A builder of assembly and packaging machines wants to replace its frame 60 pneumatic cylinders with an electric cylinder unit driven by a stepper motor. Its customers change products several times a shift and need positions, speeds and forces that they can set. Air gives them only the two ends. The machines run two shifts indoors, in dry dust, and are looked after with ordinary hand tools. Some units push a carriage that has its own rails; others lift a load upright.

The cabinets have no room for a drive, so the unit must bring its own control. The machine's safety relay cuts the load supply alone, and the unit must still know its position afterwards.

The unit bolts to existing plates by its front face: four M5 screws on a 45 mm square, centred in a 34 mm bore 6 mm deep. Attachments need an M12 x 1.25 male thread on the rod. The machine's leads end in M12 connectors: T-coded with four pins for the load supply, A-coded with eight pins for control supply and signals.

| Target or limit | Value |
|---|---|
| Yearly volume | 3,000 |
| Stroke | 50 mm |
| Working force | 375 N |
| Top speed | 220 mm/s |
| Load pushed level | 56 kg at 5 m/s² |
| Load lifted upright | 18 kg at 5 m/s² |
| Side load on the extended rod's tip | 71 N |
| Rod twist | 1° either way at most |
| Repeatability | ±0.05 mm |
| Life | 10 million double strokes |
| Supply | 24 V DC, 6 A fuse |
| Length x width x height, rod in | 340 x 60 x 110 mm at most |
| Mass | 3 kg at most |
| Protection | IP40 |

**Design reasoning**

**What the rod has to do**

Accelerating 56 kg at 5 m/s² takes 280 N. Rotor, coupling and screw add about 40 N, so the level load needs 320 N. Lifting 18 kg takes 177 N of weight, 90 N of acceleration and the same 40 N: 307 N. The 375 N target covers both. What remains is to supply that force at speed, hold the rod straight under 71 N, and keep everything within 60 mm of width and 110 mm of height.

**Choosing the line of drive**

| Choice | Taken | Weighed | Why it loses |
|---|---|---|---|
| Motor | in line, 307.5 mm overall | folded over the cylinder | 60 + 56.4 = 116.4 mm high; limit 110 |
| Controller | on top of the motor | behind it | its 38.6 mm makes 346 mm; limit 340 |
| Screw | ball screw, 12 mm lead | 20 mm lead | 375 x 0.020 / (2π x 0.9) = 1.33 N m; the motor holds 1.2 |
| | | 5 mm lead | 220 mm/s needs 2,640 rpm, where little torque is left, and the rotor's iron alone takes 165 N at 5 m/s² |
| | | sliding screw, about 40% efficient | 1.8 N m for 375 N, and more wear |
| Anti-rotation | ribs in the bore, round rod | flat on the rod | bush and wiper can't be round |

The length adds up as cover 3, rear housing 27.5, stator 32, flange 11, coupling space 43, profile 150 and rod tip 41 mm.

**Torque, and where it runs out**

At 90% efficiency, 375 N needs 375 x 0.012 / (2π x 0.9) = 0.80 N m. The top speed is 220 / 12 = 18.3 turns a second, or 1,100 rpm. A two-phase stepper of the 57 mm frame fits the section. It holds 1.2 N m at 4.2 A, which gives 565 N at stall, rated as 560 N.

Fifty rotor teeth make 917 Hz at top speed, and 24 V can't drive full current through the windings at that rate. The estimate, still to be tested, is 1.07 N m up to 300 rpm, 0.74 at 550 and 0.38 at 1,100. Full force and full speed therefore don't come together. Each phase's four coils must be joined as two parallel pairs, at 8.4 A instead of 4.2, which by the same estimate moves the 0.74 N m up to 1,100 rpm: 0.74 x 2π x 0.9 / 0.012 = 349 N, 9% above the level load's 320 N if a test bears the estimate out. Bridges, plugs and supply current have to be worked out anew.

**Thrust stays out of the motor**

Two angular contact bearings, 8 x 22 x 7, take the screw's thrust in a housing screwed to the profile. A locknut clamps the inner rings and a threaded retainer the outer ones. The motor has its own two bearings.

A jaw coupling of 30 mm joins the shafts. Its spider's arms are 6.3 mm wide in gaps of 6, so the coupling adds no free play on reversal. No side opening is needed: both hubs are clamped first, and the motor is then pushed in.

**Keeping a round rod straight**

Four round ribs in the bore run in acetal shoes on the piston, and a polymer bush guides the rod in front. With the rod out, the tip is 106 mm ahead of the bush's middle, and bush and shoes are 42 mm apart. The shoes take 71 x 106 / 42 = 179 N, about 0.9 MPa on 26 x 8 mm. The bush takes 250 N, about 0.6 MPa.

The groove is 0.4 mm wider than the rib. It lets the rod twist 0.35° either way.

The far end of the screw runs in a small bearing. Its acetal ring slides inside the hollow rod.

**Position, braking and the cut supply**

A magnetic encoder on the motor shaft reads 65,536 steps a turn, 0.0002 mm of travel. A full motor step is 0.06 mm; feedback lets the drive place the rod between steps. The encoder runs from the control supply, so position survives when the relay cuts the load. The unit homes against rubber-faced stops.

Lowering 18 kg at 220 mm/s returns 18 x 9.81 x 0.22 = 39 W. A chopper sends it into a 15 ohm resistor on the rear housing, which takes 29.6² / 15 = 58 W while on. It switches on and off, so the mean while lowering stays at 39 W, below the resistor's rating of 50 W on a cool housing.

Frequent lowering warms that housing, so a thermistor in a ring lug lies under the resistor's screw, where the heat goes in. The controller slows the lowering by its reading. The encoder only sends its angle, which takes five of its six leads; the sixth reads the thermistor.

**Materials and processes at 3,000 a year**

An extrusion die and casting and moulding tools are worthwhile at this volume. Round parts with close seats are turned.

| Pieces | Material | Process and what it asks |
|---|---|---|
| Profile | aluminium 6063-T6 | extruded; ribs 0.2 oversize, then broached; ends bored, anodised |
| Bearing housing, front cap, piston, rotor spacers | aluminium 6061-T6 | turned; holes and pockets drilled or milled |
| Rod | stainless 304 | tube, turned and ground |
| Rod end, motor shaft | stainless 303 | turned; shaft seats ground |
| Retainer, locknut | steel 11SMnPb30 | turned, blackened |
| Coupling hubs | aluminium 7075-T6 | turned, milled, slit |
| Coupling housing, motor flange, rear housing, rear cover, lid | aluminium A380 | die-cast with draft; fits machined, except on the rear cover, which has none |
| Guide shoes, tip ring, vent | acetal | moulded; vent thread turned |
| Wiper, spider | TPU | moulded |
| Controller base; light guide | PA6-GF30; PC | moulded |
| Buttons | silicone | pressed in a mould |
| Buffers, lid gasket; base gasket; thermal pad | NBR; foam; silicone | cut from sheet |
| Three circuit boards | FR4 | placed and soldered |

The profile's section is about 2,000 mm², or 0.8 kg in aluminium. Steel would add about 1.5 kg and break the mass limit.

The main bought parts are the ball screw and nut, all bearings, the rod bush, wound stator and rotor, magnets, brake resistor, connectors and screws.

**Leads that let the electronics lift off**

Plugs, lid and both controller boards form one head, held by four screws. Four phase leads, two resistor leads and six encoder leads rise from the motor and end in keyed plugs. Slack loops in the rear housing let the head rise 35 mm, so it can be unplugged and changed with hand tools. No lead moves in use.

**Building it**

1. Screw, nut, piston, rod and thrust bearings go into the profile from the rear as one group.
2. The front cap follows with bush, wiper and buffer, then the rod end.
3. One hub, the spider and the coupling housing go on behind.
4. The motor is stacked between its two caps and closed by four tie screws; then come the second hub, encoder and controller.
5. The finished motor unit is pushed into the coupling and bolted from behind with four M4 screws.

**Check against the brief**

| Target | Verdict |
|---|---|
| 3,000 a year | extrusion, casting and moulding suit it; costs, tool lives and assembly time have to be worked out |
| Stroke 50 mm | 50 mm from buffer to buffer at nominal sizes only, with no overtravel; some must be added |
| 375 N | met by torque at low speed, to about 100 mm/s by the estimate; to be tested |
| 220 mm/s | to be tested; about 179 N left there |
| 56 kg at 5 m/s² | missed near top speed: about 2.8 m/s² there |
| 18 kg upright at 5 m/s² | missed near top speed: about 179 N there, while load and rod together weigh 180 N |
| 71 N at the tip | bearing pressures below 1 MPa; wear to be tested |
| Twist 1° | met, 0.35° at nominal sizes, about 0.6° if the shoes shift 0.1 mm in their pockets, about 0.8° with their play at its largest too |
| ±0.05 mm | to be tested, always approached from the same side; from both sides the ball nut's 0.1 mm of backlash uses up the whole band, and such moves need a nut with less |
| 10 million double strokes | to be tested, the shoes above all; lives of ball screw and thrust bearings to be worked out from their load ratings |
| 24 V, 6 A fuse | met with the coils in series, 5.3 A at most for the load and 0.3 A for control; still to be worked out for the regrouped coils and the brake |
| Size | met, 307.5 x 60 x 96.8 mm, the overtravel and the brake of upright units not counted; the profile's width may vary only downward |
| Mass | met, 2.64 kg without these two |
| IP40 | vent holes are 0.6 mm, which finer dust can pass; whole unit to be tested, its life in dust too |
| Plates, rod thread, connectors | met: four M5 on a 45 mm square, a 33.98 mm collar 5 mm long for the 34 mm bore 6 mm deep, M12 x 1.25, both M12 codings |
| Positions, speeds and forces to set | buttons and a data link are there; the software isn't yet, and the accuracy of the force has to be tested |

Four weak spots remain:

- There is no holding brake. The ball screw runs backwards, so an upright load sinks when the load supply is cut. Upright units need a spring-applied brake on the motor shaft, held open by the load supply, for at least 180 x 0.012 / 2π = 0.34 N m; its stopping margin has to be worked out, within the 32.5 mm of length and 0.36 kg still free.
- The shoes have 0.05 mm of play, while the tolerances of shoe, pocket and rib can add up to 0.0725 mm, so some shoes would bind. They must be sorted by thickness and matched to pocket and rib, or the tolerances cut to 0.05 mm in all. Sliding force still needs testing on every unit.
- Frequent lowering heats the motor's rear housing through the resistor. By the thermistor's reading, the controller must slow the lowering before the housing burns a hand or the resistor is overloaded; the temperature at which it starts and the cycle time this costs have to be tested.
- A move to either end touches the rubber, so free ends cost some of the 50 mm, and tolerances can too. Profile, screw and rod must be lengthened by an overtravel, to be worked out within the same 32.5 mm.

I haven't yet put the brake, the regrouped coils or the overtravel into the model that follows. The coils, the overtravel, the shoes' fit and the software hold up release of every unit, the brake and the test of the thermistor's limit that of upright ones.

design.py (build123d, millimetres) builds the pieces and their assembly, and ends with product, the parts list, where each made piece names the folder of its shop programs. Its other words: bodies: what moves as one, the first standing still; joins: how the copies of a body hold; joints: a tree, each at 0 in the pose drawn; stops: copies that meet at the end of a range; couples: gears, screws, belts and cables; cables: drawn only; order: each copy with the way it comes from, and how far; show: about six seconds of the product at work; stands: false if it is held, hung or bolted down; mounted: what a wall, door or bench holds; carries: the load of its use; yearly: how many are made in a year; spec: the ratings, loads, sizes and flows of such a product; drives: what moves each axis; tools: tool points with their payload; unit: two parts of one bought reducer or screw; tolerances: datums, sizes and fits that matter, by piece. Part 1 of 3:

FILE: design.py
"""Electric rod cylinder, frame 60, stroke 50, with in-line stepper motor, encoder and controller."""

import functools
import math

from build123d import *


# Stations (names in _X) run along the rod from the profile's rear face; heights (_Z) rise from its underside.
AXIS_Z, STROKE, LEAD = 30, 50, 12
LEAD_IN, BREAK = 0.5, 0.3  # chamfers at fits, and at other edges
FIT = 0.02  # comes off a pilot
STOCK = 0.4  # on the machined faces of die castings
CAST_R = 0.4  # on their outer edges
BLIND = 2  # a blind hole runs on past its thread
TAP_DRILL = {2.5: 2.05, 3: 2.5, 4: 3.3, 5: 4.2}
CLEAR = {2.2: 2.5, 2.5: 2.9, 3: 3.4, 4: 4.5}
PITCH = {2.5: 0.45, 3: 0.5, 4: 0.7, 5: 0.8}
SOCKET_HEAD = {2.5: (4.5, 2), 3: (5.5, 2.5), 4: (7, 3)}  # ISO 4762: head, key

ON_FLOOR = (Align.CENTER, Align.CENTER, Align.MIN)

# Profile
SIDE, LENGTH, EDGE_R = 60, 100 + STROKE, 0.5
SENSOR_OFF, SENSOR_MOUTH, SENSOR_FLOOR, SENSOR_DEEP, SENSOR_LIP = 6, 4.8, 5.8, 1.7, 0.7
CLAMP_GROOVE = [(0, 7.9), (2.4, 7.9), (2.4, 4.1), (1.7, 3.1), (1, 3.1), (1, 4.1), (0, 4.1)]  # depth, height
BORE, RIB_AT, RIB_D, RIB_ROOT = 46, 21.5, 8, 0.8  # four guide ribs, which also take the cap screws
RIB_STOCK, RIB_LEAD = 0.2, 0.8  # the ribs are extruded oversize and broached; their ends lead the shoes in
CAP_D, CAP_DEEP, CAP_TAP = 53, 10, 13  # seats of both end caps
MOUNT_PITCH, MOUNT_M, MOUNT_TAP, MOUNT_DEEP = 45, 5, 12, 15  # front mounting threads
VENT_X, VENT_Y, VENT_D, VENT_HEAD = 39.4, -18.8, 13.2, 2
VENT_M, VENT_LONG, VENT_BORE, VENT_PORT, VENT_TAP, VENT_RELIEF = 12, 10, 8.2, 16, 11.5, (10.6, 4.2)  # M12 x 1
VENT_SLOT, VENT_HOLE, VENT_GRID, VENT_ROWS = (1, 8.4, 1.2), 0.6, 1.1, (7, 5, 3)  # holes in each row, outward from the slot
VENT_SEAT = VENT_D + 0.2

# End caps and thrust bearings
SEAM = 0.2  # the bearing housing stands this far proud, so that the coupling housing seats on it
PILOT_D, PILOT_LONG, COLLAR_LONG, SPIGOT_D = 34, 3, 5, 33
CAP_SCREW, CAP_SINK = 16, (7.5, 4.4)
THRUST, THRUST_X = (8, 22, 7), 4
THRUST_END_X = THRUST_X + 2 * THRUST[2]
RETAINER_M, RETAINER_LONG, RETAINER_BORE, RETAINER_PINS = 28, 6, 17.5, (22.6, 2.5, 3)
LOCKNUT_AF, LOCKNUT_LONG, LOCKNUT_NOSE = 13, 8, (11.5, 1.5)
BUFFER, BUFFER_SUNK = (21, 30, 2), 1
BUSH, BUSH_PRESS, BUSH_STOP_D = (20.06, 23, 20), 0.09, 21  # the bush as fitted
WIPER_D, WIPER_LONG, WIPER_KEEP, WIPER_LIP = 27, 4, (25.6, 1.5), 2.2

# Ball screw 12 x 12, piston and rod
SCREW_D, SCREW_BALL, SCREW_COLLAR, SCREW_END_X = 12, 2.4, 3, 124
SCREW_KEY = (3, 4)  # a hexagon socket in the journal holds the screw while the locknut is tightened
DRIVE_D = 6.35  # NEMA 23 shaft; the screw's journal is alike, so that one hub fits both
TIP_BEARING, TIP_LONG, TIP_STEP = (6, 13, 5), 7.5, (7.8, 2)  # the step bears on the inner ring alone
TIP_CLIP, CLIP_GROOVE = (1.3, 0.7), (5.7, 0.8)  # circlip DIN 471 6 x 0.7: width at its back, sheet; groove: diameter, width
CLIP_EYE, CLIP_GAP = (2.7, 2.2, 1.2), 0.8  # eye: reach, width, hole
TIP_BEARING_X = SCREW_END_X + TIP_STEP[1]
TIP_RING_D, TIP_RING_END, TIP_LUG_D, TIP_BARB, TIP_FLUTE = 16.7, 1.2, 11.8, 0.3, 2
NUT_D, NUT_LONG, NUT_NOSE = 24, 30, 10
PISTON_X, PISTON_D, PISTON_BODY, NECK_D, PISTON_LONG = 23, 44, 40, 28, 50
RING_MAGNET = (NECK_D + 0.1, 33, 4)
RIB_WAY, RIB_WAY_AT = 10, 17
SHOE, SHOE_R, SHOE_AT, SHOE_BEVEL = (30, 12.9, 5.4), 3, 15.8, 0.6
# The shoes bear when the nut has used up its own radial play (0.05 for 0.1 of backlash), and before the bush cocks (0.13).
SHOE_PLAY, SHOE_GROOVE, SHOE_FLARE = 0.05, RIB_D + 0.4, (0.6, 2)  # the groove is wider than the rib: the rod twists 0.35 degrees each way
SHOE_FLOOR = RIB_AT - RIB_D / 2 - SHOE_PLAY - SHOE_AT
SHOE_PEG, SHOE_PRESS, PEG_HOLE = (3, 2.2), 0.09, 2.8  # a peg keeps each shoe in its pocket while the piston goes in
POCKET = (SHOE[0] + 0.3, SHOE[1] + 0.2)
ROD_D, ROD_BORE, ROD_FRONT_X = 20, 17, 158
ROD_X = PISTON_X + NUT_LONG + NUT_NOSE
ROD_THREAD, ROD_END_M, ROD_END_IN, ROD_END_HOLLOW = 12, 18, 20, (12, 18)
TIP_X, TIP_M, TIP_PITCH, TIP_THREAD, TIP_FLATS = 191, 12, 1.25, 24, (17, 6)  # rod thread M12 x 1.25
ROD_NUT_X, ROD_NUT = 177.2, (18, 6)
FRONT_STOP_X = PISTON_X + PISTON_LONG + STROKE

# Coupling housing
MOTOR_X, HOUSING_SIDE, HOUSING_WALL, HOUSING_FLOOR, HOUSING_RIB = -43, 59.3, 3.4, 5, 3
NOTCH_WALL = 4.8  # the wall behind the flange's notch, which it closes
HOUSING_LONG = -MOTOR_X - SEAM
HOUSING_BOSS, HOUSING_CORE, HOUSING_SCREW, HOUSING_TAP = 9.6, (7, 28), 12, 10
HUB_D, HUB_LONG, JAW_LONG, JAW_BORE, HUB_GAP, HUB_X = 30, 11, 9.5, 14, 10.5, -6
HUB_SLIT, HUB_SLIT_TO, HUB_SCREW_AT, HUB_SCREW_SEAT, HUB_SINK = 1.2, -10.5, 8.5, 4, 6
SPIDER_D, SPIDER_ARM, SPIDER_HUB, SPIDER_BORE, SPIDER_LONG = 29.6, 6, 13.4, 8, 10
SPIDER_PRESS, SPIDER_LEAD = 0.3, 0.8
SPIDER_X, MOTOR_HUB_X = HUB_X - HUB_LONG - HUB_GAP / 2, HUB_X - 2 * HUB_LONG - HUB_GAP  # each hub stops on a shoulder of its shaft

# Motor. NEMA 23 face: holes on a 47.14 square, pilot 38.1 x 1.6, shaft 20.6 long
MOTOR_SIDE, NEMA_PITCH, NEMA_PILOT, NEMA_SHAFT = 56.4, 47.14, (38.1, 1.6), 20.6
RECESS_R, SHOULDER_R, FLANGE_R = 4.5, 1.5, 3
FLANGE_LONG, FLANGE_PLATE, STACK_LONG, REAR_LONG, COVER_LONG = 11, 5, 32, 27.5, 3
FLANGE_SEAT, FLANGE_NOTCH = (54, 0.8), (11, 6.4, 2.5, 2.6)  # notch: height, width, depth, reach
STACK_X = MOTOR_X - FLANGE_LONG - STACK_LONG
COVER_X = STACK_X - REAR_LONG
LAMINATION, LAMINATION_EDGE = 1, 9
COVER_SCREWS, COVER_SINK, COVER_SCREW, COVER_LIP, COVER_PLAY = (48.4, 29.6), 6.3, 10, (1.5, 1.5), 0.3
REAR_DRAFT, COVER_GROW = 0.8, -0.2  # the cover is flush with the housing, whose sides have draft

# Inside of the motor
STATOR_BORE, STATOR_YOKE, POLE_WIDE, POLE_SHOE_R, POLE_ARC, POLE_TEETH = 33, 22.5, 6, 19, 40, 6
AIR_GAP, TOOTH_SLOT = 0.08, (0.6, 1.2)  # slot: depth, width; alike in stator and rotor
FENCE_R, FENCE_HIGH, LINER, END_PLATE = (17.6, 18.6), 4.6, 0.4, 0.8
COIL_AT, COIL_THICK = (19.1, 22), 3.5  # 20 turns of 0.6 wire, four coils in series to a phase
TERMINAL, TERMINAL_AT, TERMINAL_PITCH = (15, 4.6, 1), 19.8, 2
ROTOR_D, ROTOR_HALF, ROTOR_TEETH, ROTOR_MAGNET = STATOR_BORE - 2 * AIR_GAP, 13, 50, (9, 30, 2)
ROTOR_X = STACK_X + STACK_LONG / 2
MOTOR_BEARING, SPACER = (8, 22, 7), (8.05, 11.5, 3)
# The rear bearing lies hard on its seat and takes the push into the coupling. The wave washer lies ahead of the front one,
# and is flat after 0.45, before the rotor has crossed its gap of 0.5.
WAVE = (16, 21.6, 0.7)
SHAFT_D, ROTOR_BORE, ROTOR_PRESS = MOTOR_BEARING[0] + 0.005, 8.5, 0.03  # the bearings' seats are ground to k5; the rotor passes over them freely
BEARING_OFF = ROTOR_MAGNET[2] / 2 + ROTOR_HALF + SPACER[2]  # from the rotor's middle to each bearing
BEARING_SUNK = BEARING_OFF + MOTOR_BEARING[2] - STACK_LONG / 2  # from the stack's face to a bearing's far face
FRONT_SEAT = BEARING_SUNK + WAVE[2]
CAP_YOKE, CAP_SPIGOT, CAP_BOSS, CAP_RIB, CAP_HOLE, CAP_WEB = 22.9, 1.5, 27, 4, 15, 3
FLANGE_ROOM, REAR_ROOM = 7, 6.5
EAR_CORE, EAR_AT = 3.6, (24.2, 15.2)
TIE_AT, TIE_SCREW, TIE_SINK, TIE_TAP, TIE_BLIND = 25.6, 45, (6, 3.4), 7, 1
REAR_WALL, REAR_ROOF, REAR_BOSS_END, ROOT_R, LEAD_NOTCH = 2.6, 6, 11.5, 0.6, 14
LEAD_WINDOW = (13, 7.7, 18)  # width, height, above the axis; the stator's plug passes through it
RESISTOR, RESISTOR_TAB, RESISTOR_PINS = (15, 10.2, 4.5), (6, 1.3, 3.6), (5.08, 3, 2.6)  # TO-220; tab: length, sheet, hole; pins: pitch, length, height
RESISTOR_AT, RESISTOR_PAD = (-4.5, -18.6), (18, 16)  # its screw, and the pad that takes its heat
THERMISTOR_LUG, THERMISTOR = (5.6, 0.8, 3.2), (8, 3, 2.4)  # lug: diameter, sheet, hole; body: reach from the hole, width, height
SHAFT_END_X, ENCODER_MAGNET, MAGNET_SUNK = -98, (6, 2.5), 1
ENCODER_X, ENCODER_BOARD, ENCODER_SCREWS, ENCODER_BOSS = -103, (39, 22), 32, 6
ENCODER_SOCKET_AT = 6.5

# Controller, measured from its own middle (u along the rod, v across)
BOX_X, BOX, BOX_R, BOX_WALL = -83.2, (64, 42.2), 1, 1.8
BASE_Z, SEAM_Z, BASE_DRAFT, BASE_FLOOR = 59, 73.2, 2, 2
MOTOR_TOP_Z = AXIS_Z + MOTOR_SIDE / 2
GASKET_THICK, GASKET_GAP, LID_PAD_R = 1, 0.8, 1.8  # the lid is screwed down on four pads, which set the gasket's squeeze
BASE_HIGH = SEAM_Z - GASKET_GAP - BASE_Z
DECK_EDGE, DECK_CROWN, TERRACE, TERRACE_R = 6.5, 7.8, 12.5, 10
RAMP = [(TERRACE_R, TERRACE), (13, 8.9), (17.5, 6.4)]  # concave blend from the terrace to the deck
LID_SCREWS, LID_SINK_R, LID_SEATS = (59.2, 37), 3, (10, 4.6)
PLUG_U, PLUG_V, PLUG_TOP_Z, PLUG_M = -19.3, 11, 96.8, 12  # M12 x 1, EN 61076-2-101 and -111
PLUG_COLLAR, PLUG_RECESS, PLUG_SLEEVE, PLUG_MOUTH = 14.9, (16.2, 1.8), 13, 8.7
PLUG_KNURL = PLUG_SLEEVE + 0.09
DOT_U, DOT_PITCH, DOT_V, DOT_D = 0.7, 5, 12.2, 3.1
BAR_U, BAR_V, BAR = 13, 17.6, (19.6, 2)

# Inside of the controller
CEILING, PLUG_ROOM, END_WALL, TONGUE, LID_BOSS_R, BASE_BOSS_R = 5, (12.6, 8.5), 3.1, (29, 1.1, 2.2), 4.4, 3
BASE_SCREWS, BASE_FOOT, BASE_WINDOW = [(u, v) for u in (-25.8, -7) for v in (-10.5, 10.5)], 6, (-19.6, 18.4, 13)  # the screws stand round both plugs
FRONT_FEET = [(26, v) for _, v in BASE_SCREWS[:2]]  # these rest on the stack
FOOT_GASKET, FOOT_GASKET_U, FOOT_GASKET_HOLE = (32.8, 35, 1.2), -16.4, (-16.6, 26, 28)  # a foam frame round the four screws
BOARD_THICK, LOGIC_Z, BOARD_GAP, BOARD_HOLE, PILOT_HOLE = 1.6, 67.4, 5, 2.7, 1.8
POWER_Z = LOGIC_Z + BOARD_THICK + BOARD_GAP
POWER_TOP_Z, LOGIC_TOP_Z, TERRACE_Z = POWER_Z + BOARD_THICK, LOGIC_Z + BOARD_THICK, SEAM_Z + TERRACE
BOARD_SCREWS, BOARD_BOSS, BOARD_PILOT = [(-8, 0), (24.5, -8.5), (24.5, 6.5)], 5.2, (2.3, 4.3)  # both boards hang from the lid; the first screw earths it
LOGIC_BOARD, LOGIC_CORNER, LOGIC_TAB_V, LOGIC_LEG = (58.4, 36), (-11.2, -5.5), 5.4, (21.3, -12)  # cut away round the power board's sockets and capacitors
POWER_BOARD, POWER_EDGE_V = (56.6, 36.8), 9.8
CARRIER_D, CARRIER_CUP, CARRIER_FLOOR_Z, PIN_TOP_Z = 9.4, 8.3, 88, 94.4
CARRIER_TAIL, CARRIER_FLAT, CARRIER_LIFT = 8.4, 3.7, 0.6  # an insert stands on a keyed shoulder in its shell, clear of its board
SHELL_END, SHELL_STEP, SHELL_LIP, SHELL_KEY = -4.5, 1.2, 0.4, (6.3, 2)  # key: off the axis, diameter
LOGIC_KEY, POWER_KEY = 45, 90  # degrees; the A-coded plug has pins 1 and 2 at 33 degrees either side of its key, and 49 between the others
LOGIC_PINS = [(0, 0)] + [(2.75 * math.cos(a), 2.75 * math.sin(a)) for a in (math.radians(LOGIC_KEY + off) for off in (-33, *range(33, 327, 49)))]
POWER_PINS = [(u, v) for u in (-2.05, 2.05) for v in (-2.05, 2.05)]
LOGIC_PIN_D, POWER_PIN_D, PIN_PLAY, PIN_TAIL = 0.8, 1.5, 0.3, 0.8  # the pins are soldered last, when the boards are screwed to the lid
MOTOR_SOCKET_AT, RESISTOR_SOCKET_AT, MOTOR_PIN_PITCH, MOTOR_PIN_HOLE = (-16.5, 0), (-24.9, 0), 3, 1.02
MOTOR_SOCKET, MOTOR_PLUG = (7.4, 9.6, 9.9), (6.8, 6.8, 7.7)
MOTOR_PINS, RESISTOR_WAYS = [(u * MOTOR_PIN_PITCH / 2, v * MOTOR_PIN_PITCH / 2) for u in (-1, 1) for v in (-1, 1)], [(0, v * MOTOR_PIN_PITCH / 2) for v in (-1, 1)]
SIGNAL_SOCKET, SIGNAL_PLUG, SIGNAL_SOCKET_AT = (8, 2.9, 4.2), (7, 2.8, 2), (-10.6, 12.6)
HEADER_AT, HEADER_ROWS, HEADER_PITCH, HEADER_BASE = (23.5, -1), 6, 1.27, 1.5
FET_ROWS, HIGH_FET_U, LOW_FET_U, FET_BODY = [4.2 * (1.5 - k) for k in range(4)], 2.5, 7.1, (3.3, 3.3, 0.8)  # a half bridge in each row
# The pad's gap lies between faces of one die half, and holds 0.15 with the transistors' height; the pad is squeezed 0.3.
THERMAL_PAD, PAD_AT, PAD_STEP = (9, 17, 1.5), ((HIGH_FET_U + LOW_FET_U) / 2, 0), 0.6
BUTTON_HEAD, EARTH_SPRING, EARTH_PRESS = (5.7, 1.65), (2.5, 5, 0.15), 0.25  # spring: width, foot, sheet
KEYS_U, KEY_Z, KEY_HOLE, SWITCH, SWITCH_V = (2, 12, 22), 65.7, 6.5, (4.5, 2.6, 3.3), 15.3
KEY_KNOB, KEY_RIM, KEY_PLUNGER, KEY_GAP, SWITCH_STEM = (3.6, 2.4), 0.7, 3, 0.2, 0.8
BOARD_SCREW, LID_SCREW = 12, (18, 12)
GUIDE_PLATE, GUIDE_FOOT_Z = (11.6, 14.45, 26, 8.5, 1.2), 70.2


# ---------------------------------------------------------------- outlines that several pieces share

def cut_corners(points):
    """(radius, z) along a turned outline given as (diameter, z) or (diameter, z, chamfer)."""
    spots, out = [Vector(p[0] / 2, p[1]) for p in points], []
    for k, (p, here) in enumerate(zip(points, spots)):
        beside = (spots[k - 1], spots[(k + 1) % len(spots)])
        out += [here + (q - here).normalized() * p[2] for q in beside] if len(p) > 2 else [here]
    return [(p.X, p.Y) for p in out]


def half_section(points):
    """The sketch that is revolved about z."""
    return Plane.XZ * Face(Wire.make_polygon(cut_corners(points)))


def ring_section(bore, outside, length, edge=0):
    corners = [(bore, 0), (outside, 0), (outside, length), (bore, length)]
    return half_section([(*p, edge) for p in corners] if edge else corners)


def level(z):
    return Plane.XY.offset(z)


def square_pattern(pitch):
    return [(x, y) for x in (-pitch / 2, pitch / 2) for y in (-pitch / 2, pitch / 2)]


def round_pattern(radius, start=0, count=4):
    return [(radius * math.cos(a), radius * math.sin(a)) for a in (math.radians(start + 360 * k / count) for k in range(count))]


def bores(spots, diameter, z0, z1):
    """Plain holes along z, as a list of tools to subtract."""
    return [Solid.make_cylinder(diameter / 2, abs(z1 - z0), Plane((x, y, min(z0, z1)))) for x, y in spots]


def cores(spots, diameter, mouth, floor, draft=2):
    """Tapered pins from the mouth to the floor."""
    deep = abs(floor - mouth)
    return [Solid.make_cone(diameter / 2, diameter / 2 - deep * math.tan(math.radians(draft)), deep, Plane((x, y, mouth), z_dir=(0, 0, floor - mouth))) for x, y in spots]


def drafted(sketch, start, end, angle):
    """A sketch extruded from one level to another, narrowing by the draft angle."""
    prism = Solid.extrude((level(start) * sketch).face(), (0, 0, end - start))
    sides = [face for face in prism.faces() if abs(face.normal_at().Z) < 0.5]
    return prism.draft(sides, Plane((0, 0, start), z_dir=(0, 0, end - start)), angle)


def sharp(sketch):
    """The corners of a sketch at which its outline isn't smooth."""
    def kinked(v):
        ways = [e.tangent_at(0 if (e @ 0 - Vector(v)).length < 1e-5 else 1) for e in sketch.edges() if e.distance_to(v) < 1e-5]
        return len(ways) == 2 and abs(ways[0].dot(ways[1])) < 0.999
    return [v for v in sketch.vertices() if kinked(v)]


def edges_at(part, z):
    return part.edges().filter_by(lambda e: abs(e.bounding_box().min.Z - z) < 1e-4 and abs(e.bounding_box().max.Z - z) < 1e-4)


def motor_outline(grow=0):
    """The motor's section: a square whose corners are recessed round the mounting screws."""
    with BuildSketch() as s:
        Rectangle(MOTOR_SIDE + 2 * grow, MOTOR_SIDE + 2 * grow)
        with Locations(square_pattern(NEMA_PITCH + 2 * RECESS_R)):
            RectangleRounded(4 * RECESS_R - 2 * grow, 4 * RECESS_R - 2 * grow, RECESS_R - grow, mode=Mode.SUBTRACT)
        fillet(sharp(s), SHOULDER_R + grow)
    return s.sketch


def slab(centre, width, height, radius):
    with BuildSketch() as s, Locations(centre):
        RectangleRounded(width, height, radius)
    return s.sketch


def octagon(apothem, radius=0):
    with BuildSketch() as s:
        RegularPolygon(apothem, 8, major_radius=False, rotation=22.5)
        if radius:
            fillet(s.vertices(), radius)
    return s.sketch


# ---------------------------------------------------------------- cylinder

def profile_section(stock=0):
    half, lip, floor = SIDE / 2, SIDE / 2 - SENSOR_LIP, SIDE / 2 - SENSOR_DEEP
    flank = [(SENSOR_MOUTH / 2, half), (SENSOR_MOUTH / 2, lip), (SENSOR_FLOOR / 2, floor + 0.4), (SENSOR_FLOOR / 2, floor)]
    groove = flank + [(-across, out) for across, out in reversed(flank)]
    with BuildSketch() as s:
        RectangleRounded(SIDE, SIDE, EDGE_R)
        Polygon([(SENSOR_OFF + across, out) for across, out in groove], align=None, mode=Mode.SUBTRACT)
        for side in (-1, 1):
            Polygon([(side * out, SENSOR_OFF + across) for across, out in groove], align=None, mode=Mode.SUBTRACT)
            Polygon([(side * (half - deep), high - AXIS_Z) for deep, high in CLAMP_GROOVE], align=None, mode=Mode.SUBTRACT)
        add(bore_section(stock), mode=Mode.SUBTRACT)
    return s.sketch


def bore_section(stock=0):
    with BuildSketch() as s:
        Circle(BORE / 2)
        with PolarLocations(RIB_AT, 4):
            Circle(RIB_D / 2 + stock, mode=Mode.SUBTRACT)
            Rectangle(RIB_D, RIB_D + 2 * stock, align=(Align.MIN, Align.CENTER), mode=Mode.SUBTRACT)
        fillet(sharp(s), RIB_ROOT)
    return s.sketch


def make_profile():
    crests = 2 * RIB_AT - RIB_D
    seat = [(0, -1), (CAP_D + 2 * LEAD_IN + 2, -1), (CAP_D, LEAD_IN), (CAP_D, CAP_DEEP), (crests + 2 * RIB_LEAD, CAP_DEEP), (crests - 2, CAP_DEEP + RIB_LEAD + 1), (0, CAP_DEEP + RIB_LEAD + 1)]
    with BuildPart() as p:
        extrude(profile_section(), LENGTH)
        revolve(half_section(seat), mode=Mode.SUBTRACT)
        revolve(half_section([(d, LENGTH - z) for d, z in seat]), mode=Mode.SUBTRACT)
        for end, way in ((0, 1), (LENGTH, -1)):
            add(bores(round_pattern(RIB_AT), 4, end, end + way * (CAP_DEEP + CAP_TAP)), mode=Mode.SUBTRACT)
            add(bores(round_pattern(RIB_AT), TAP_DRILL[4], end, end + way * (CAP_DEEP + CAP_TAP + BLIND)), mode=Mode.SUBTRACT)
        add(bores(square_pattern(MOUNT_PITCH), MOUNT_M, LENGTH, LENGTH - MOUNT_TAP), mode=Mode.SUBTRACT)
        add(bores(square_pattern(MOUNT_PITCH), TAP_DRILL[MOUNT_M], LENGTH, LENGTH - MOUNT_DEEP), mode=Mode.SUBTRACT)
        with Locations(Plane((VENT_Y, SIDE / 2, VENT_X), z_dir=(0, 1, 0))):
            CounterBoreHole(VENT_M / 2, VENT_SEAT / 2, VENT_HEAD, VENT_TAP)
            Hole((VENT_M - 1) / 2, VENT_PORT)
    return p.part


def vent_holes():
    return [(side * row * VENT_GRID, (k - (count - 1) / 2) * VENT_GRID) for side in (-1, 1) for row, count in enumerate(VENT_ROWS, 1) for k in range(count)]


def mould_vent():
    with BuildPart() as p:
        revolve(half_section([(0, 0), (VENT_D, 0), (VENT_D, -VENT_HEAD), (VENT_M + 2 * BREAK, -VENT_HEAD), (VENT_M + BREAK, -VENT_LONG), (0, -VENT_LONG)]))
        add(cores([(0, 0)], VENT_BORE, -VENT_LONG, -VENT_HEAD, 1), mode=Mode.SUBTRACT)
        with BuildSketch():
            Rectangle(*VENT_SLOT[:2])
        extrude(amount=-VENT_SLOT[2], mode=Mode.SUBTRACT)
        add(bores(vent_holes(), VENT_HOLE, 0, -VENT_HEAD), mode=Mode.SUBTRACT)
    return p.part


def make_vent():
    run_out = -VENT_HEAD - VENT_RELIEF[1]
    with BuildPart() as p:
        add(mould_vent())
        revolve(half_section([(0, -VENT_LONG), (VENT_M, -VENT_LONG, LEAD_IN), (VENT_M, run_out), (VENT_RELIEF[0], run_out), (VENT_RELIEF[0], -VENT_HEAD), (VENT_D + 1, -VENT_HEAD),
                              (VENT_D + 1, 1), (0, 1)]), mode=Mode.INTERSECT)
    return p.part


HOUSING_NOSE_X, HOUSING_REAR_X = PISTON_X - BUFFER[2] + BUFFER_SUNK, -SEAM - PILOT_LONG
BUFFER_SEAT = BUFFER[1] + 0.2
SEAT_MOUTH_X = THRUST_X + 0.4  # the outer rings stand proud of their seat, so that the retainer clamps them
BEARING_HOUSING_OUT = [(PILOT_D - FIT, HOUSING_REAR_X, LEAD_IN), (PILOT_D - FIT, -SEAM), (CAP_D - FIT, -SEAM, BREAK), (CAP_D - FIT, CAP_DEEP, LEAD_IN),
                       (SPIGOT_D, CAP_DEEP), (SPIGOT_D, HOUSING_NOSE_X, BREAK)]
BEARING_HOUSING_IN = [(BUFFER_SEAT, HOUSING_NOSE_X), (BUFFER_SEAT, HOUSING_NOSE_X - BUFFER_SUNK), (RETAINER_BORE, HOUSING_NOSE_X - BUFFER_SUNK, BREAK),
                      (RETAINER_BORE, THRUST_END_X), (THRUST[1], THRUST_END_X), (THRUST[1], SEAT_MOUTH_X, LEAD_IN),
                      (RETAINER_M + 0.2, SEAT_MOUTH_X), (RETAINER_M + 0.2, SEAT_MOUTH_X - 2), (RETAINER_M, SEAT_MOUTH_X - 2), (RETAINER_M, HOUSING_REAR_X)]


def make_bearing_housing():
    with BuildPart() as p:
        revolve(half_section(BEARING_HOUSING_OUT + BEARING_HOUSING_IN))
        add(bores(round_pattern(RIB_AT), CLEAR[4], -SEAM, CAP_DEEP), mode=Mode.SUBTRACT)
        add(bores(round_pattern(RIB_AT), CAP_SINK[0], -SEAM, CAP_SINK[1]), mode=Mode.SUBTRACT)
        add(bores(round_pattern(RIB_AT, 45), 4, -SEAM, CAP_DEEP), mode=Mode.SUBTRACT)
    return p.part


RETAINER = [(RETAINER_BORE, -RETAINER_LONG, BREAK), (RETAINER_M, -RETAINER_LONG, 0.7), (RETAINER_M, 0, 0.7), (RETAINER_BORE, 0, BREAK)]


def make_bearing_retainer():
    with BuildPart() as p:
        revolve(half_section(RETAINER))
        add(bores(round_pattern(RETAINER_PINS[0] / 2), RETAINER_PINS[1], -RETAINER_LONG, RETAINER_PINS[2] - RETAINER_LONG), mode=Mode.SUBTRACT)
    return p.part


LOCKNUT_CORNERS = LOCKNUT_AF / math.cos(math.radians(30))
LOCKNUT_OUT = [(LOCKNUT_AF - 0.2, -LOCKNUT_LONG), (LOCKNUT_CORNERS + 0.2, 0.7 - LOCKNUT_LONG), (LOCKNUT_CORNERS + 0.2, -LOCKNUT_NOSE[1]),
               (LOCKNUT_NOSE[0], -LOCKNUT_NOSE[1]), (LOCKNUT_NOSE[0], 0, BREAK)]


def make_locknut():
    with BuildPart() as p:
        with BuildSketch():
            RegularPolygon(LOCKNUT_CORNERS / 2, 6)
        extrude(amount=-LOCKNUT_LONG)
        revolve(half_section(LOCKNUT_OUT + [(THRUST[0], 0), (THRUST[0], -LOCKNUT_LONG)]), mode=Mode.INTERSECT)
    return p.part


def make_buffer():
    with BuildPart() as p:
        revolve(ring_section(*BUFFER))
    return p.part


CAP_NOSE = FRONT_STOP_X + BUFFER[2] - BUFFER_SUNK - LENGTH  # the front cap is measured from the profile's front face
BUSH_END = CAP_NOSE + BUFFER_SUNK + BUSH[2]  # the bush is shut in between its shoulder and the buffer, which it backs
WIPER_END = COLLAR_LONG - WIPER_KEEP[1]
FRONT_CAP_OUT = [(SPIGOT_D, CAP_NOSE, BREAK), (SPIGOT_D, -CAP_DEEP), (CAP_D - FIT, -CAP_DEEP, LEAD_IN), (CAP_D - FIT, 0, BREAK),
                 (PILOT_D - FIT, 0), (PILOT_D - FIT, COLLAR_LONG, LEAD_IN)]
FRONT_CAP_IN = [(WIPER_KEEP[0], COLLAR_LONG, LEAD_IN), (WIPER_KEEP[0], WIPER_END), (WIPER_D, WIPER_END), (WIPER_D, WIPER_END - WIPER_LONG),
                (BUSH_STOP_D, WIPER_END - WIPER_LONG, BREAK), (BUSH_STOP_D, BUSH_END), (BUSH[1], BUSH_END), (BUSH[1], CAP_NOSE + BUFFER_SUNK, BREAK),
                (BUFFER_SEAT, CAP_NOSE + BUFFER_SUNK), (BUFFER_SEAT, CAP_NOSE)]


def make_front_cap():
    with BuildPart() as p:
        revolve(half_section(FRONT_CAP_OUT + FRONT_CAP_IN))
        add(bores(round_pattern(RIB_AT), CLEAR[4], 0, -CAP_DEEP), mode=Mode.SUBTRACT)
        add(bores(round_pattern(RIB_AT), CAP_SINK[0], 0, -CAP_SINK[1]), mode=Mode.SUBTRACT)
    return p.part


def make_rod_bush():
    """Drawn free: its thin wall passes the whole press on to its bore, which closes from 20.15 to the running size."""
    with BuildPart() as p:
        revolve(ring_section(BUSH[0] + BUSH_PRESS, BUSH[1] + BUSH_PRESS, BUSH[2], BREAK))
    return p.part


def make_wiper():
    """Its lip is drawn 0.2 into the rod, and its back 0.1 into the groove."""
    top, lip = WIPER_LONG - 0.1, WIPER_LONG + WIPER_LIP
    with BuildPart() as p:
        revolve(half_section([(ROD_D + 1.6, 0), (WIPER_D + 0.2, 0, LEAD_IN), (WIPER_D + 0.2, top), (ROD_D + 4, top), (ROD_D + 1, lip), (ROD_D - 0.4, lip),
                              (ROD_D - 0.4, lip - 0.4), (ROD_D + 1.2, top)]))
    return p.part


JOURNAL_X, THREAD_X = HUB_X - HUB_LONG, THRUST_END_X + SCREW_COLLAR


def make_ball_screw():
    clip = TIP_BEARING_X + TIP_BEARING[2]
    with BuildSketch(level(THREAD_X)) as grooved:  # two starts; the balls are not drawn
        Circle(SCREW_D / 2)
        with PolarLocations(SCREW_D / 2 + 1.6, 2):
            Ellipse(SCREW_BALL / 2 + 1.5, 4.6, mode=Mode.SUBTRACT)
    with BuildPart() as p:
        revolve(half_section([(0, JOURNAL_X), (DRIVE_D - 0.01, JOURNAL_X, LEAD_IN), (DRIVE_D - 0.01, HUB_X), (THRUST[0], HUB_X, BREAK),
                              (THRUST[0], THRUST_END_X), (SCREW_D + 0.1, THRUST_END_X), (SCREW_D + 0.1, THREAD_X), (0, THREAD_X)]))
        add(Solid.extrude_linear_with_rotation(grooved.sketch.face(), (0, 0, THREAD_X), (0, 0, SCREW_END_X - THREAD_X), 360 * (SCREW_END_X - THREAD_X) / LEAD))
        revolve(half_section([(0, SCREW_END_X), (TIP_STEP[0], SCREW_END_X), (TIP_STEP[0], TIP_BEARING_X), (TIP_BEARING[0], TIP_BEARING_X), (TIP_BEARING[0], clip), (CLIP_GROOVE[0], clip),
                              (CLIP_GROOVE[0], clip + CLIP_GROOVE[1]), (TIP_BEARING[0], clip + CLIP_GROOVE[1]), (TIP_BEARING[0], TIP_BEARING_X + TIP_LONG, BREAK),
                              (0, TIP_BEARING_X + TIP_LONG)]))
        with BuildSketch(level(JOURNAL_X)):
            RegularPolygon(SCREW_KEY[0] / 2, 6, major_radius=False)
        extrude(amount=SCREW_KEY[1], mode=Mode.SUBTRACT)
    return p.part


def make_ball_nut():
    bore, end = SCREW_D + 0.2, NUT_LONG + NUT_NOSE
    with BuildPart() as p:
        revolve(half_section([(bore, 0, BREAK), (NUT_D - FIT, 0, LEAD_IN), (NUT_D - FIT, NUT_LONG, LEAD_IN), (ROD_D - 1.5, NUT_LONG), (ROD_D - 1.5, NUT_LONG + 2),
                              (ROD_D, NUT_LONG + 2), (ROD_D, end, LEAD_IN), (bore, end, BREAK)]))
        add(bores(round_pattern(9, count=2), 3, 0, 3), mode=Mode.SUBTRACT)  # for a pin spanner
    return p.part


PISTON_OUT = [(PISTON_D, 0, 1), (PISTON_D, PISTON_BODY, 1), (NECK_D, PISTON_BODY), (NECK_D, PISTON_LONG, LEAD_IN)]
PISTON_IN = [(ROD_D, PISTON_LONG), (ROD_D, NUT_LONG), (NUT_D, NUT_LONG), (NUT_D, 0, LEAD_IN)]


def make_piston():
    with BuildPart() as p:
        revolve(half_section(PISTON_OUT + PISTON_IN))
        for x, y in round_pattern(1):
            outward = Plane((0, 0, PISTON_BODY / 2), x_dir=(0, 0, 1), z_dir=(x, y, 0))
            with BuildSketch(outward.offset(RIB_WAY_AT)):
                Rectangle(PISTON_BODY, RIB_WAY)
            extrude(amount=PISTON_D / 2, mode=Mode.SUBTRACT)
            with BuildSketch(outward.offset(SHOE_AT)):
                RectangleRounded(*POCKET, SHOE_R)
            extrude(amount=PISTON_D / 2, mode=Mode.SUBTRACT)
            with Locations(outward.offset(SHOE_AT)):
                Hole(SHOE_PEG[0] / 2, PEG_HOLE)
    return p.part


def make_guide_shoe():
    end, (flare, flare_long), peg = SHOE[0] / 2, SHOE_FLARE, SHOE_PEG[0] + SHOE_PRESS
    groove = [(0, -end), (SHOE_GROOVE + 2 * flare, -end), (SHOE_GROOVE, flare_long - end), (SHOE_GROOVE, end - flare_long), (SHOE_GROOVE + 2 * flare, end), (0, end)]
    along = Plane((0, 0, SHOE_FLOOR + SHOE_GROOVE / 2), z_dir=(1, 0, 0))
    with BuildPart() as p:
        with BuildSketch(level(SHOE_BEVEL)):
            RectangleRounded(*SHOE[:2], SHOE_R)
        outline = p.pending_faces[0]
        extrude(amount=SHOE[2] - SHOE_BEVEL, taper=0.5)
        extrude(outline, -SHOE_BEVEL, taper=45)
        revolve(along * half_section(groove), Axis(along.origin, along.z_dir), mode=Mode.SUBTRACT)
        revolve(half_section([(0, 0), (peg, 0), (peg, -SHOE_PEG[1], BREAK), (0, -SHOE_PEG[1])]))
    return p.part


def make_switch_magnet():
    with BuildPart() as p:
        revolve(ring_section(*RING_MAGNET, BREAK))
    return p.part


ROD_LONG, ROD_END_TAP = ROD_FRONT_X - ROD_X, ROD_END_IN + 2


def make_rod():
    with BuildPart() as p:
        revolve(half_section([(ROD_BORE, 0, BREAK), (ROD_D, 0, 0.7), (ROD_D, ROD_LONG, BREAK), (ROD_END_M, ROD_LONG), (ROD_END_M, ROD_LONG - ROD_END_TAP),
                              (ROD_BORE, ROD_LONG - ROD_END_TAP)]))
    return p.part


TIP_END = TIP_X - ROD_FRONT_X
TIP_SHOULDER = TIP_END - TIP_THREAD
ROD_END = [(ROD_END_M, -ROD_END_IN, 0.7), (ROD_END_M, -2), (ROD_END_M - 1.5, -2), (ROD_END_M - 1.5, 0), (ROD_D - 0.1, 0), (ROD_D - 0.1, TIP_SHOULDER, 1),
           (TIP_M - 1.8, TIP_SHOULDER), (TIP_M - 1.8, TIP_SHOULDER + 2.5), (TIP_M, TIP_SHOULDER + 2.5), (TIP_M, TIP_END, 0.8)]


def make_rod_end():
    with BuildPart() as p:
        revolve(half_section([(0, -ROD_END_IN), *ROD_END, (0, TIP_END)]))
        add(bores([(0, 0)], ROD_END_HOLLOW[0], -ROD_END_IN, ROD_END_HOLLOW[1] - ROD_END_IN), mode=Mode.SUBTRACT)
        with Locations([(0, side * (TIP_FLATS[0] + ROD_D) / 2, TIP_SHOULDER) for side in (-1, 1)]):
            Box(ROD_D, ROD_D, 2 * TIP_FLATS[1], mode=Mode.SUBTRACT)
    return p.part


def thirds(section, start, arc):
    """Three sectors of a turned outline."""
    return [Solid.revolve(half_section(section), arc, Axis.Z).rotate(Axis.Z, start + 120 * k - arc / 2) for k in range(3)]


def make_tip_ring():
    """The bearing snaps in past three barbs and stops on three lugs; these lie between the barbs, so that the mould needs no slide."""
    seat, rear, front = TIP_BEARING[1], -TIP_RING_END, TIP_BEARING[2] + TIP_RING_END
    barb, root = seat - 2 * TIP_BARB, seat + 1
    with BuildPart() as p:
        revolve(half_section([(seat, rear), (TIP_RING_D, rear, BREAK), (TIP_RING_D - 0.12, front, LEAD_IN), (seat, front)]))
        add(thirds([(root, rear), (root, -0.1), (barb, -0.1), (barb, -0.4), (seat, rear)], 0, 40))
        add(thirds([(root, front), (TIP_LUG_D, front), (TIP_LUG_D, TIP_BEARING[2]), (root, TIP_BEARING[2])], 60, 60))
        add(bores(round_pattern(TIP_RING_D / 2 + 0.4, count=3), TIP_FLUTE, rear, front), mode=Mode.SUBTRACT)  # the rod breathes through these
    return p.part


# ---------------------------------------------------------------- coupling

def housing_room():
    inside = HOUSING_SIDE - 2 * HOUSING_WALL
    with BuildSketch() as s:
        Rectangle(inside, inside)
        with Locations(square_pattern(NEMA_PITCH + HOUSING_BOSS)):
            RectangleRounded(2 * HOUSING_BOSS, 2 * HOUSING_BOSS, HOUSING_BOSS / 2, mode=Mode.SUBTRACT)
        with PolarLocations(NEMA_PILOT[0] / 2 - 2 * STOCK + inside / 4, 4):
            RectangleRounded(inside / 2, HOUSING_RIB, 1, mode=Mode.SUBTRACT)
        with Locations((-HOUSING_SIDE / 2, 0)):
            Rectangle(NOTCH_WALL, HOUSING_SIDE / 2, align=Align.MIN, mode=Mode.SUBTRACT)
        offset(amount=-2.2)
        offset(amount=2.2)
    return s.sketch


@functools.cache
def cast_coupling_housing():
    top, floor = HOUSING_LONG + STOCK, HOUSING_LONG - HOUSING_FLOOR
    with BuildPart() as p:
        with BuildSketch(level(-STOCK)):
            RectangleRounded(HOUSING_SIDE, HOUSING_SIDE, 0.8)
        extrude(amount=top + STOCK, taper=0.6)  # draft on its sides
        add(drafted(housing_room(), -STOCK, floor, 1.3), mode=Mode.SUBTRACT)
        fillet(edges_at(p.part, floor), 0.9)
        add(cores([(0, 0)], PILOT_D - 2 * STOCK, floor, top, 3), mode=Mode.SUBTRACT)
        add(cores(square_pattern(NEMA_PITCH), HOUSING_CORE[0], top, top - HOUSING_CORE[1], 1.6), mode=Mode.SUBTRACT)
        add(cores(square_pattern(NEMA_PITCH), 2.9, -STOCK, 8, 2), mode=Mode.SUBTRACT)
    return p.part


def make_coupling_housing():
    floor, pilot = HOUSING_LONG - HOUSING_FLOOR, NEMA_PILOT[0]
    with BuildPart() as p:
        add(cast_coupling_housing())
        split(bisect_by=level(0), keep=Keep.TOP)
        split(bisect_by=level(HOUSING_LONG), keep=Keep.BOTTOM)
        revolve(half_section([(0, 0), (pilot + 2 * LEAD_IN, 0), (pilot, LEAD_IN), (pilot, NEMA_PILOT[1] + 1), (0, NEMA_PILOT[1] + 1)]), mode=Mode.SUBTRACT)
        revolve(half_section([(0, floor - 2), (PILOT_D, floor - 2), (PILOT_D, HOUSING_LONG - LEAD_IN), (PILOT_D + 2 * LEAD_IN, HOUSING_LONG), (0, HOUSING_LONG)]), mode=Mode.SUBTRACT)
        add(bores(round_pattern(RIB_AT, 45), CLEAR[4], floor, HOUSING_LONG), mode=Mode.SUBTRACT)
        add(bores(square_pattern(NEMA_PITCH), TAP_DRILL[4], 0, HOUSING_LONG), mode=Mode.SUBTRACT)
        add(bores(square_pattern(NEMA_PITCH), 4, 0, HOUSING_TAP), mode=Mode.SUBTRACT)
    return p.part


HUB_TOP = HUB_LONG + JAW_LONG
HUB_SECTION = [(DRIVE_D, 0, BREAK), (HUB_D, 0, LEAD_IN), (HUB_D, HUB_TOP, LEAD_IN), (JAW_BORE, HUB_TOP, LEAD_IN), (JAW_BORE, HUB_LONG), (DRIVE_D, HUB_LONG)]
JAW_APEX = SPIDER_ARM / 2 * math.sqrt(2)  # where the flanks of a jaw would meet


def make_coupling_hub():
    with BuildPart() as p:
        revolve(half_section(HUB_SECTION))
        with BuildSketch(level(HUB_LONG)):
            Rectangle(2 * HUB_D, 2 * HUB_D)
            for side in (-1, 1):
                Polygon([(0, side * JAW_APEX), (HUB_D, side * (JAW_APEX + HUB_D)), (-HUB_D, side * (JAW_APEX + HUB_D))], align=None, mode=Mode.SUBTRACT)
        extrude(amount=JAW_LONG, mode=Mode.SUBTRACT)
        with Locations((HUB_SLIT_TO, 0, 0)):
            Box(HUB_D, HUB_SLIT, HUB_LONG, align=(Align.MIN, Align.CENTER, Align.MIN), mode=Mode.SUBTRACT)
        with Locations(Plane((HUB_SCREW_AT, HUB_D / 2, HUB_LONG / 2), z_dir=(0, 1, 0))):
            CounterBoreHole(CLEAR[3] / 2, HUB_SINK / 2, HUB_D / 2 - HUB_SCREW_SEAT, HUB_D / 2)
            Hole(3 / 2, HUB_D)
    return p.part


def make_spider():
    """Its arms are wider than the gaps between the jaws, so that the coupling has no backlash; their bevels lead the jaws in."""
    with BuildPart() as p:
        with BuildSketch(Plane.XZ, Plane.YZ) as arm:
            Rectangle(SPIDER_ARM + SPIDER_PRESS, SPIDER_LONG)
            chamfer(arm.vertices(), SPIDER_LEAD)
        extrude(amount=HUB_D / 2, both=True)
        Cylinder(SPIDER_D / 2, SPIDER_LONG, mode=Mode.INTERSECT)
        Cylinder(SPIDER_HUB / 2, SPIDER_LONG)
        Cylinder(SPIDER_BORE / 2, SPIDER_LONG, mode=Mode.SUBTRACT)
    return p.part


# ---------------------------------------------------------------- motor

EARS = [(sx * a, sy * b) for a, b in (EAR_AT, EAR_AT[::-1]) for sx in (-1, 1) for sy in (-1, 1)]
TIES = round_pattern(TIE_AT, 45)
COVER_HOLES = [(sx * COVER_SCREWS[0] / 2, sy * COVER_SCREWS[1] / 2) for sx in (-1, 1) for sy in (-1, 1)]
ENCODER_HOLES = round_pattern(ENCODER_SCREWS / 2, count=2)
ROOF_HOLES = [(v, BOX_X + u - STACK_X) for u, v in BASE_SCREWS]  # across, and along from the stack's face


def bearing_boss():
    """The boss in both motor caps at its root; the ends of its four ribs centre in the stator's bore."""
    with BuildSketch() as s:
        Circle(CAP_BOSS / 2)
        for angle in (45, 135):
            RectangleRounded(STATOR_BORE + 4 * STOCK, CAP_RIB, 1, rotation=angle)
        fillet(sharp(s), 1)
    return s.sketch


def cap_seats(seat):
    """What is machined from a motor cap, whose stack face lies at z = 0: that face, the spigot and a bearing seat of this depth."""
    spigot, bearing, top = STATOR_BORE - FIT, MOTOR_BEARING[1], CAP_SPIGOT + 1
    return half_section([(0, -seat), (bearing, -seat), (bearing, CAP_SPIGOT, LEAD_IN), (spigot, CAP_SPIGOT, BREAK), (spigot, 0), (2 * MOTOR_SIDE, 0), (2 * MOTOR_SIDE, top), (0, top)])


def flange_notch():
    high, wide, deep, reach = FLANGE_NOTCH
    with BuildSketch() as s, Locations((MOTOR_SIDE / 2, high)):
        Rectangle(2 * reach, wide + 0.2)
    return drafted(s.sketch, -FLANGE_LONG - STOCK, deep - FLANGE_LONG, 3)

@functools.cache
def cast_motor_flange():
    """Both caps are drawn with their stack face at z = 0, looking up."""
    rim, tip, nose = FLANGE_SEAT[1] - FLANGE_LONG, CAP_SPIGOT + STOCK, -FLANGE_LONG - NEMA_PILOT[1] - STOCK
    with BuildPart() as p:
        with BuildSketch(level(rim)):
            Rectangle(2 * MOTOR_SIDE, 2 * MOTOR_SIDE)
        extrude(amount=FLANGE_PLATE - FLANGE_SEAT[1])
        add(drafted(motor_outline(0.1), rim, STOCK, 1))
        fillet(edges_at(p.part, FLANGE_PLATE - FLANGE_LONG).filter_by(lambda e: e.length < MOTOR_SIDE), 0.6)
        add(drafted(slab((0, 0), MOTOR_SIDE + 0.2, MOTOR_SIDE + 0.2, FLANGE_R), rim, STOCK, 1), mode=Mode.INTERSECT)
        fillet(edges_at(p.part, rim), CAST_R)
        add(drafted(slab((0, 0), FLANGE_SEAT[0], FLANGE_SEAT[0], FLANGE_R), rim, -FLANGE_LONG - STOCK, 5))
        add(cores([(0, 0)], NEMA_PILOT[0] + 3 * STOCK, rim, nose, 3))
        add(drafted(octagon(CAP_YOKE, 3), STOCK, -FLANGE_ROOM, 3), mode=Mode.SUBTRACT)
        add(drafted(bearing_boss(), -FLANGE_ROOM, tip, 2))
        fillet(edges_at(p.part, -FLANGE_ROOM), 0.9)
        add(cores([(0, 0)], MOTOR_BEARING[1] - STOCK, tip, STOCK - FRONT_SEAT, 3), mode=Mode.SUBTRACT)
        fillet(edges_at(p.part, STOCK - FRONT_SEAT), 0.6)
        add(cores([(0, 0)], CAP_HOLE, STOCK - FRONT_SEAT, nose, 4), mode=Mode.SUBTRACT)
        add(cores(EARS, EAR_CORE, STOCK, -FLANGE_ROOM, 3), mode=Mode.SUBTRACT)
        add(flange_notch(), mode=Mode.SUBTRACT)
    return p.part


def make_motor_flange():
    face, nose, pilot = -FLANGE_LONG, -FLANGE_LONG - NEMA_PILOT[1], NEMA_PILOT[0] - FIT
    with BuildPart() as p:
        add(cast_motor_flange())
        revolve(cap_seats(FRONT_SEAT), mode=Mode.SUBTRACT)
        revolve(half_section([(0, nose), (pilot, nose, LEAD_IN), (pilot, face), (2 * MOTOR_SIDE, face), (2 * MOTOR_SIDE, nose - 1), (0, nose - 1)]), mode=Mode.SUBTRACT)
        add(bores(square_pattern(NEMA_PITCH), CLEAR[4], face, 0), mode=Mode.SUBTRACT)
        add(bores(TIES, CLEAR[3], face, 0), mode=Mode.SUBTRACT)
        add(bores(TIES, TIE_SINK[0], face, face + TIE_SINK[1]), mode=Mode.SUBTRACT)
    return p.part


def encoder_room(shrink=0):
    """The rear housing's room at its mouth, without the notch for the leads."""
    half, recess = MOTOR_SIDE / 2 - REAR_WALL - shrink, NEMA_PITCH / 2
    with BuildSketch() as s:
        Polygon([(-half, -half), (half, -half), (half, MOTOR_SIDE / 2 - REAR_ROOF - shrink), (-half, MOTOR_SIDE / 2 - REAR_ROOF - shrink)], align=None)
        with Locations(square_pattern(2 * recess)):
            Circle(RECESS_R + REAR_WALL + shrink, mode=Mode.SUBTRACT)
        with Locations(COVER_HOLES):
            Circle(3.6 + shrink, mode=Mode.SUBTRACT)
        biggest = s.faces().sort_by(SortBy.AREA)[-1]
        add(biggest, mode=Mode.REPLACE)
        fillet(sharp(s), 2.4 - shrink)
    return s.sketch


def resistor_pad():
    """It runs from the bearing's boss to the lower wall."""
    middle = RESISTOR_AT[0] + (RESISTOR[0] - RESISTOR_TAB[0]) / 2
    return slab((middle, RESISTOR_AT[1]), *RESISTOR_PAD, 1)


@functools.cache
def cast_rear_housing():
    tip, web, end = CAP_SPIGOT + STOCK, -REAR_ROOM - CAP_WEB, -REAR_LONG - STOCK
    seat, boss = -BEARING_SUNK, ENCODER_X - STACK_X
    with BuildPart() as p:
        add(drafted(motor_outline(0.2), STOCK, end, REAR_DRAFT))
        add(drafted(slab((0, MOTOR_SIDE / 2 - 1), NEMA_PITCH - 2 * RECESS_R - 2 * SHOULDER_R, 3.6, 0.9), STOCK, end, REAR_DRAFT))  # stock on the controller's seat
        add(drafted(octagon(CAP_YOKE, 3), STOCK, -REAR_ROOM, 3), mode=Mode.SUBTRACT)
        add(drafted(bearing_boss(), -REAR_ROOM, tip, 2))
        fillet(edges_at(p.part, -REAR_ROOM), ROOT_R)
        add(drafted(encoder_room(), end, web, 2), mode=Mode.SUBTRACT)
        add(cores([(0, 0)], CAP_BOSS - 2, web, -REAR_BOSS_END, 10))
        fillet(edges_at(p.part, web), 0.9)
        add(drafted(resistor_pad(), web, -REAR_BOSS_END, 10))
        add(cores(ENCODER_HOLES, ENCODER_BOSS + 0.6, web, boss, 2))
        add(drafted(slab((0, MOTOR_SIDE / 2), LEAD_NOTCH + 1, 3 * REAR_ROOF, 1.5), end, web, 2), mode=Mode.SUBTRACT)
        add(drafted(slab((0, LEAD_WINDOW[2]), *LEAD_WINDOW[:2], 1.5), web, -REAR_ROOM, 4), mode=Mode.SUBTRACT)
        add(cores([(0, 0)], MOTOR_BEARING[1] - STOCK, tip, seat + STOCK, 3), mode=Mode.SUBTRACT)
        fillet(edges_at(p.part, seat + STOCK), 0.6)
        add(cores([(0, 0)], CAP_HOLE, seat + STOCK, -REAR_BOSS_END, 4), mode=Mode.SUBTRACT)
        add(cores(EARS, EAR_CORE, STOCK, -REAR_ROOM, 3), mode=Mode.SUBTRACT)
    return p.part


COVER_TAP, ENCODER_TAP = 8.5, 5.5


def make_rear_housing():
    boss = ENCODER_X - STACK_X
    with BuildPart() as p:
        add(cast_rear_housing())
        revolve(cap_seats(BEARING_SUNK), mode=Mode.SUBTRACT)
        split(bisect_by=level(-REAR_LONG), keep=Keep.TOP)
        split(bisect_by=Plane((0, MOTOR_SIDE / 2, 0), z_dir=(0, 1, 0)), keep=Keep.BOTTOM)
        for spots, size, mouth, deep, blind in ((TIES, 3, 0, -TIE_TAP, -TIE_BLIND), (COVER_HOLES, 3, -REAR_LONG, COVER_TAP, BLIND), (ENCODER_HOLES, 2.5, boss, ENCODER_TAP, BLIND)):
            add(bores(spots, size, mouth, mouth + deep), mode=Mode.SUBTRACT)
            add(bores(spots, TAP_DRILL[size], mouth, mouth + deep + blind), mode=Mode.SUBTRACT)
        add(bores([RESISTOR_AT], 3, -REAR_BOSS_END, -REAR_ROOM), mode=Mode.SUBTRACT)
        with Locations([Plane((x, MOTOR_SIDE / 2, z), z_dir=(0, 1, 0)) for x, z in ROOF_HOLES]):
            Hole(3 / 2, REAR_ROOF + 1.5)
    return p.part


def make_rear_cover():
    with BuildPart() as p:
        add(drafted(motor_outline(COVER_GROW), 0, -COVER_LONG, 2))
        fillet(edges_at(p.part, -COVER_LONG), CAST_R)
        add(drafted(encoder_room(COVER_PLAY), 0, COVER_LIP[1], 5))
        add(drafted(encoder_room(COVER_PLAY + COVER_LIP[0]), COVER_LIP[1], 0, 5), mode=Mode.SUBTRACT)
        with Locations([Plane((x, y, -COVER_LONG), z_dir=(0, 0, -1)) for x, y in COVER_HOLES]):
            CounterSinkHole(CLEAR[3] / 2, COVER_SINK / 2, COVER_LONG, 90)
    return p.part


def pole_section(grow=0):
    """Eight poles, without their shoes."""
    with BuildSketch() as s, PolarLocations((POLE_SHOE_R - 1 + STATOR_YOKE) / 2, 8):
        Rectangle(STATOR_YOKE - POLE_SHOE_R + 1, POLE_WIDE + 2 * grow)
    return s.sketch


def shoe_section(inside, outside):
    gap = 2 * inside * math.sin(math.radians(45 - POLE_ARC) / 2)
    with BuildSketch() as s:
        Circle(outside)
        Circle(inside, mode=Mode.SUBTRACT)
        with PolarLocations(inside, 8, 22.5):
            Rectangle(inside, gap, mode=Mode.SUBTRACT)
    return s.sketch


def make_stator_stack():
    """The sheared edges of its laminations show as fine ridges."""
    half = LAMINATION / 2
    lamination = drafted(motor_outline(), half, 0, LAMINATION_EDGE).fuse(drafted(motor_outline(), half, LAMINATION, LAMINATION_EDGE))
    with BuildSketch() as slots:
        add(octagon(STATOR_YOKE))
        add(pole_section(), mode=Mode.SUBTRACT)
        add(shoe_section(STATOR_BORE / 2, POLE_SHOE_R), mode=Mode.SUBTRACT)
        for tooth in range(POLE_TEETH - 1):
            with PolarLocations(STATOR_BORE / 2, 8, (tooth + 1 - POLE_TEETH / 2) * 360 / ROTOR_TEETH):
                Rectangle(2 * TOOTH_SLOT[0], TOOTH_SLOT[1])
    with BuildPart() as p:
        with Locations([(0, 0, k * LAMINATION) for k in range(STACK_LONG // LAMINATION)]):
            add(lamination)
        extrude(slots.sketch, STACK_LONG, mode=Mode.SUBTRACT)
        add(bores(TIES, CLEAR[3], 0, STACK_LONG), mode=Mode.SUBTRACT)
    return p.part


def make_coil_insulator():
    """One end of the stack's lining; the stack's face lies at z = 0."""
    with BuildPart() as p:
        with BuildSketch():
            add(octagon(STATOR_YOKE))
            add(octagon(STATOR_YOKE - LINER), mode=Mode.SUBTRACT)
            add(shoe_section(*FENCE_R))
        extrude(amount=FENCE_HIGH)
        with BuildSketch():
            add(pole_section(LINER))
            Circle(FENCE_R[0], mode=Mode.SUBTRACT)
        extrude(amount=END_PLATE)
        with BuildSketch():
            add(pole_section(LINER))
            add(pole_section(), mode=Mode.SUBTRACT)
            Circle(POLE_SHOE_R + 0.1, mode=Mode.SUBTRACT)
        extrude(amount=0.5 - STACK_LONG / 2)
    return p.part


def make_coil():
    wide, long = POLE_WIDE + 2 * LINER, STACK_LONG + 2 * END_PLATE
    with BuildPart() as p:
        with BuildSketch(Plane.YZ.offset(COIL_AT[0])):
            RectangleRounded(wide + 2 * COIL_THICK, long + 2 * COIL_THICK, COIL_THICK + 1)
        extrude(amount=COIL_AT[1] - COIL_AT[0])
        fillet(p.faces().filter_by(Axis.X).edges(), 0.8)
        Box(2 * MOTOR_SIDE, wide, long, mode=Mode.SUBTRACT)
    return p.part


def make_terminal_board():
    with BuildPart() as p:
        with BuildSketch():
            RectangleRounded(*TERMINAL[:2], 0.8)
        extrude(amount=TERMINAL[2])
    return p.part


def make_rotor_half():
    with BuildPart() as p:
        with BuildSketch():
            Circle(ROTOR_D / 2)
            with PolarLocations(ROTOR_D / 2, ROTOR_TEETH):
                Rectangle(2 * TOOTH_SLOT[0], TOOTH_SLOT[1], mode=Mode.SUBTRACT)
            Circle(ROTOR_BORE / 2, mode=Mode.SUBTRACT)
        extrude(amount=ROTOR_HALF)
        chamfer(p.edges().filter_by(GeomType.CIRCLE).group_by(SortBy.RADIUS)[0], BREAK)
    return p.part


def make_rotor_magnet():
    with BuildPart() as p:
        revolve(ring_section(*ROTOR_MAGNET))
    return p.part


SHAFT_LONG = MOTOR_X + NEMA_SHAFT - SHAFT_END_X
SHAFT_STEP = MOTOR_HUB_X - SHAFT_END_X
MAGNET_SEAT = ENCODER_MAGNET[0] + 0.1
ROTOR_SEAT = [ROTOR_X - SHAFT_END_X + side * (ROTOR_HALF + ROTOR_MAGNET[2] / 2) for side in (-1, 1)]
SHAFT = [(SHAFT_D, 0, BREAK), (SHAFT_D, ROTOR_SEAT[0]), *[(ROTOR_BORE + ROTOR_PRESS, z, 0.2) for z in ROTOR_SEAT], (SHAFT_D, ROTOR_SEAT[1]), (SHAFT_D, SHAFT_STEP, BREAK),
         (DRIVE_D - 0.01, SHAFT_STEP), (DRIVE_D - 0.01, SHAFT_LONG, LEAD_IN)]
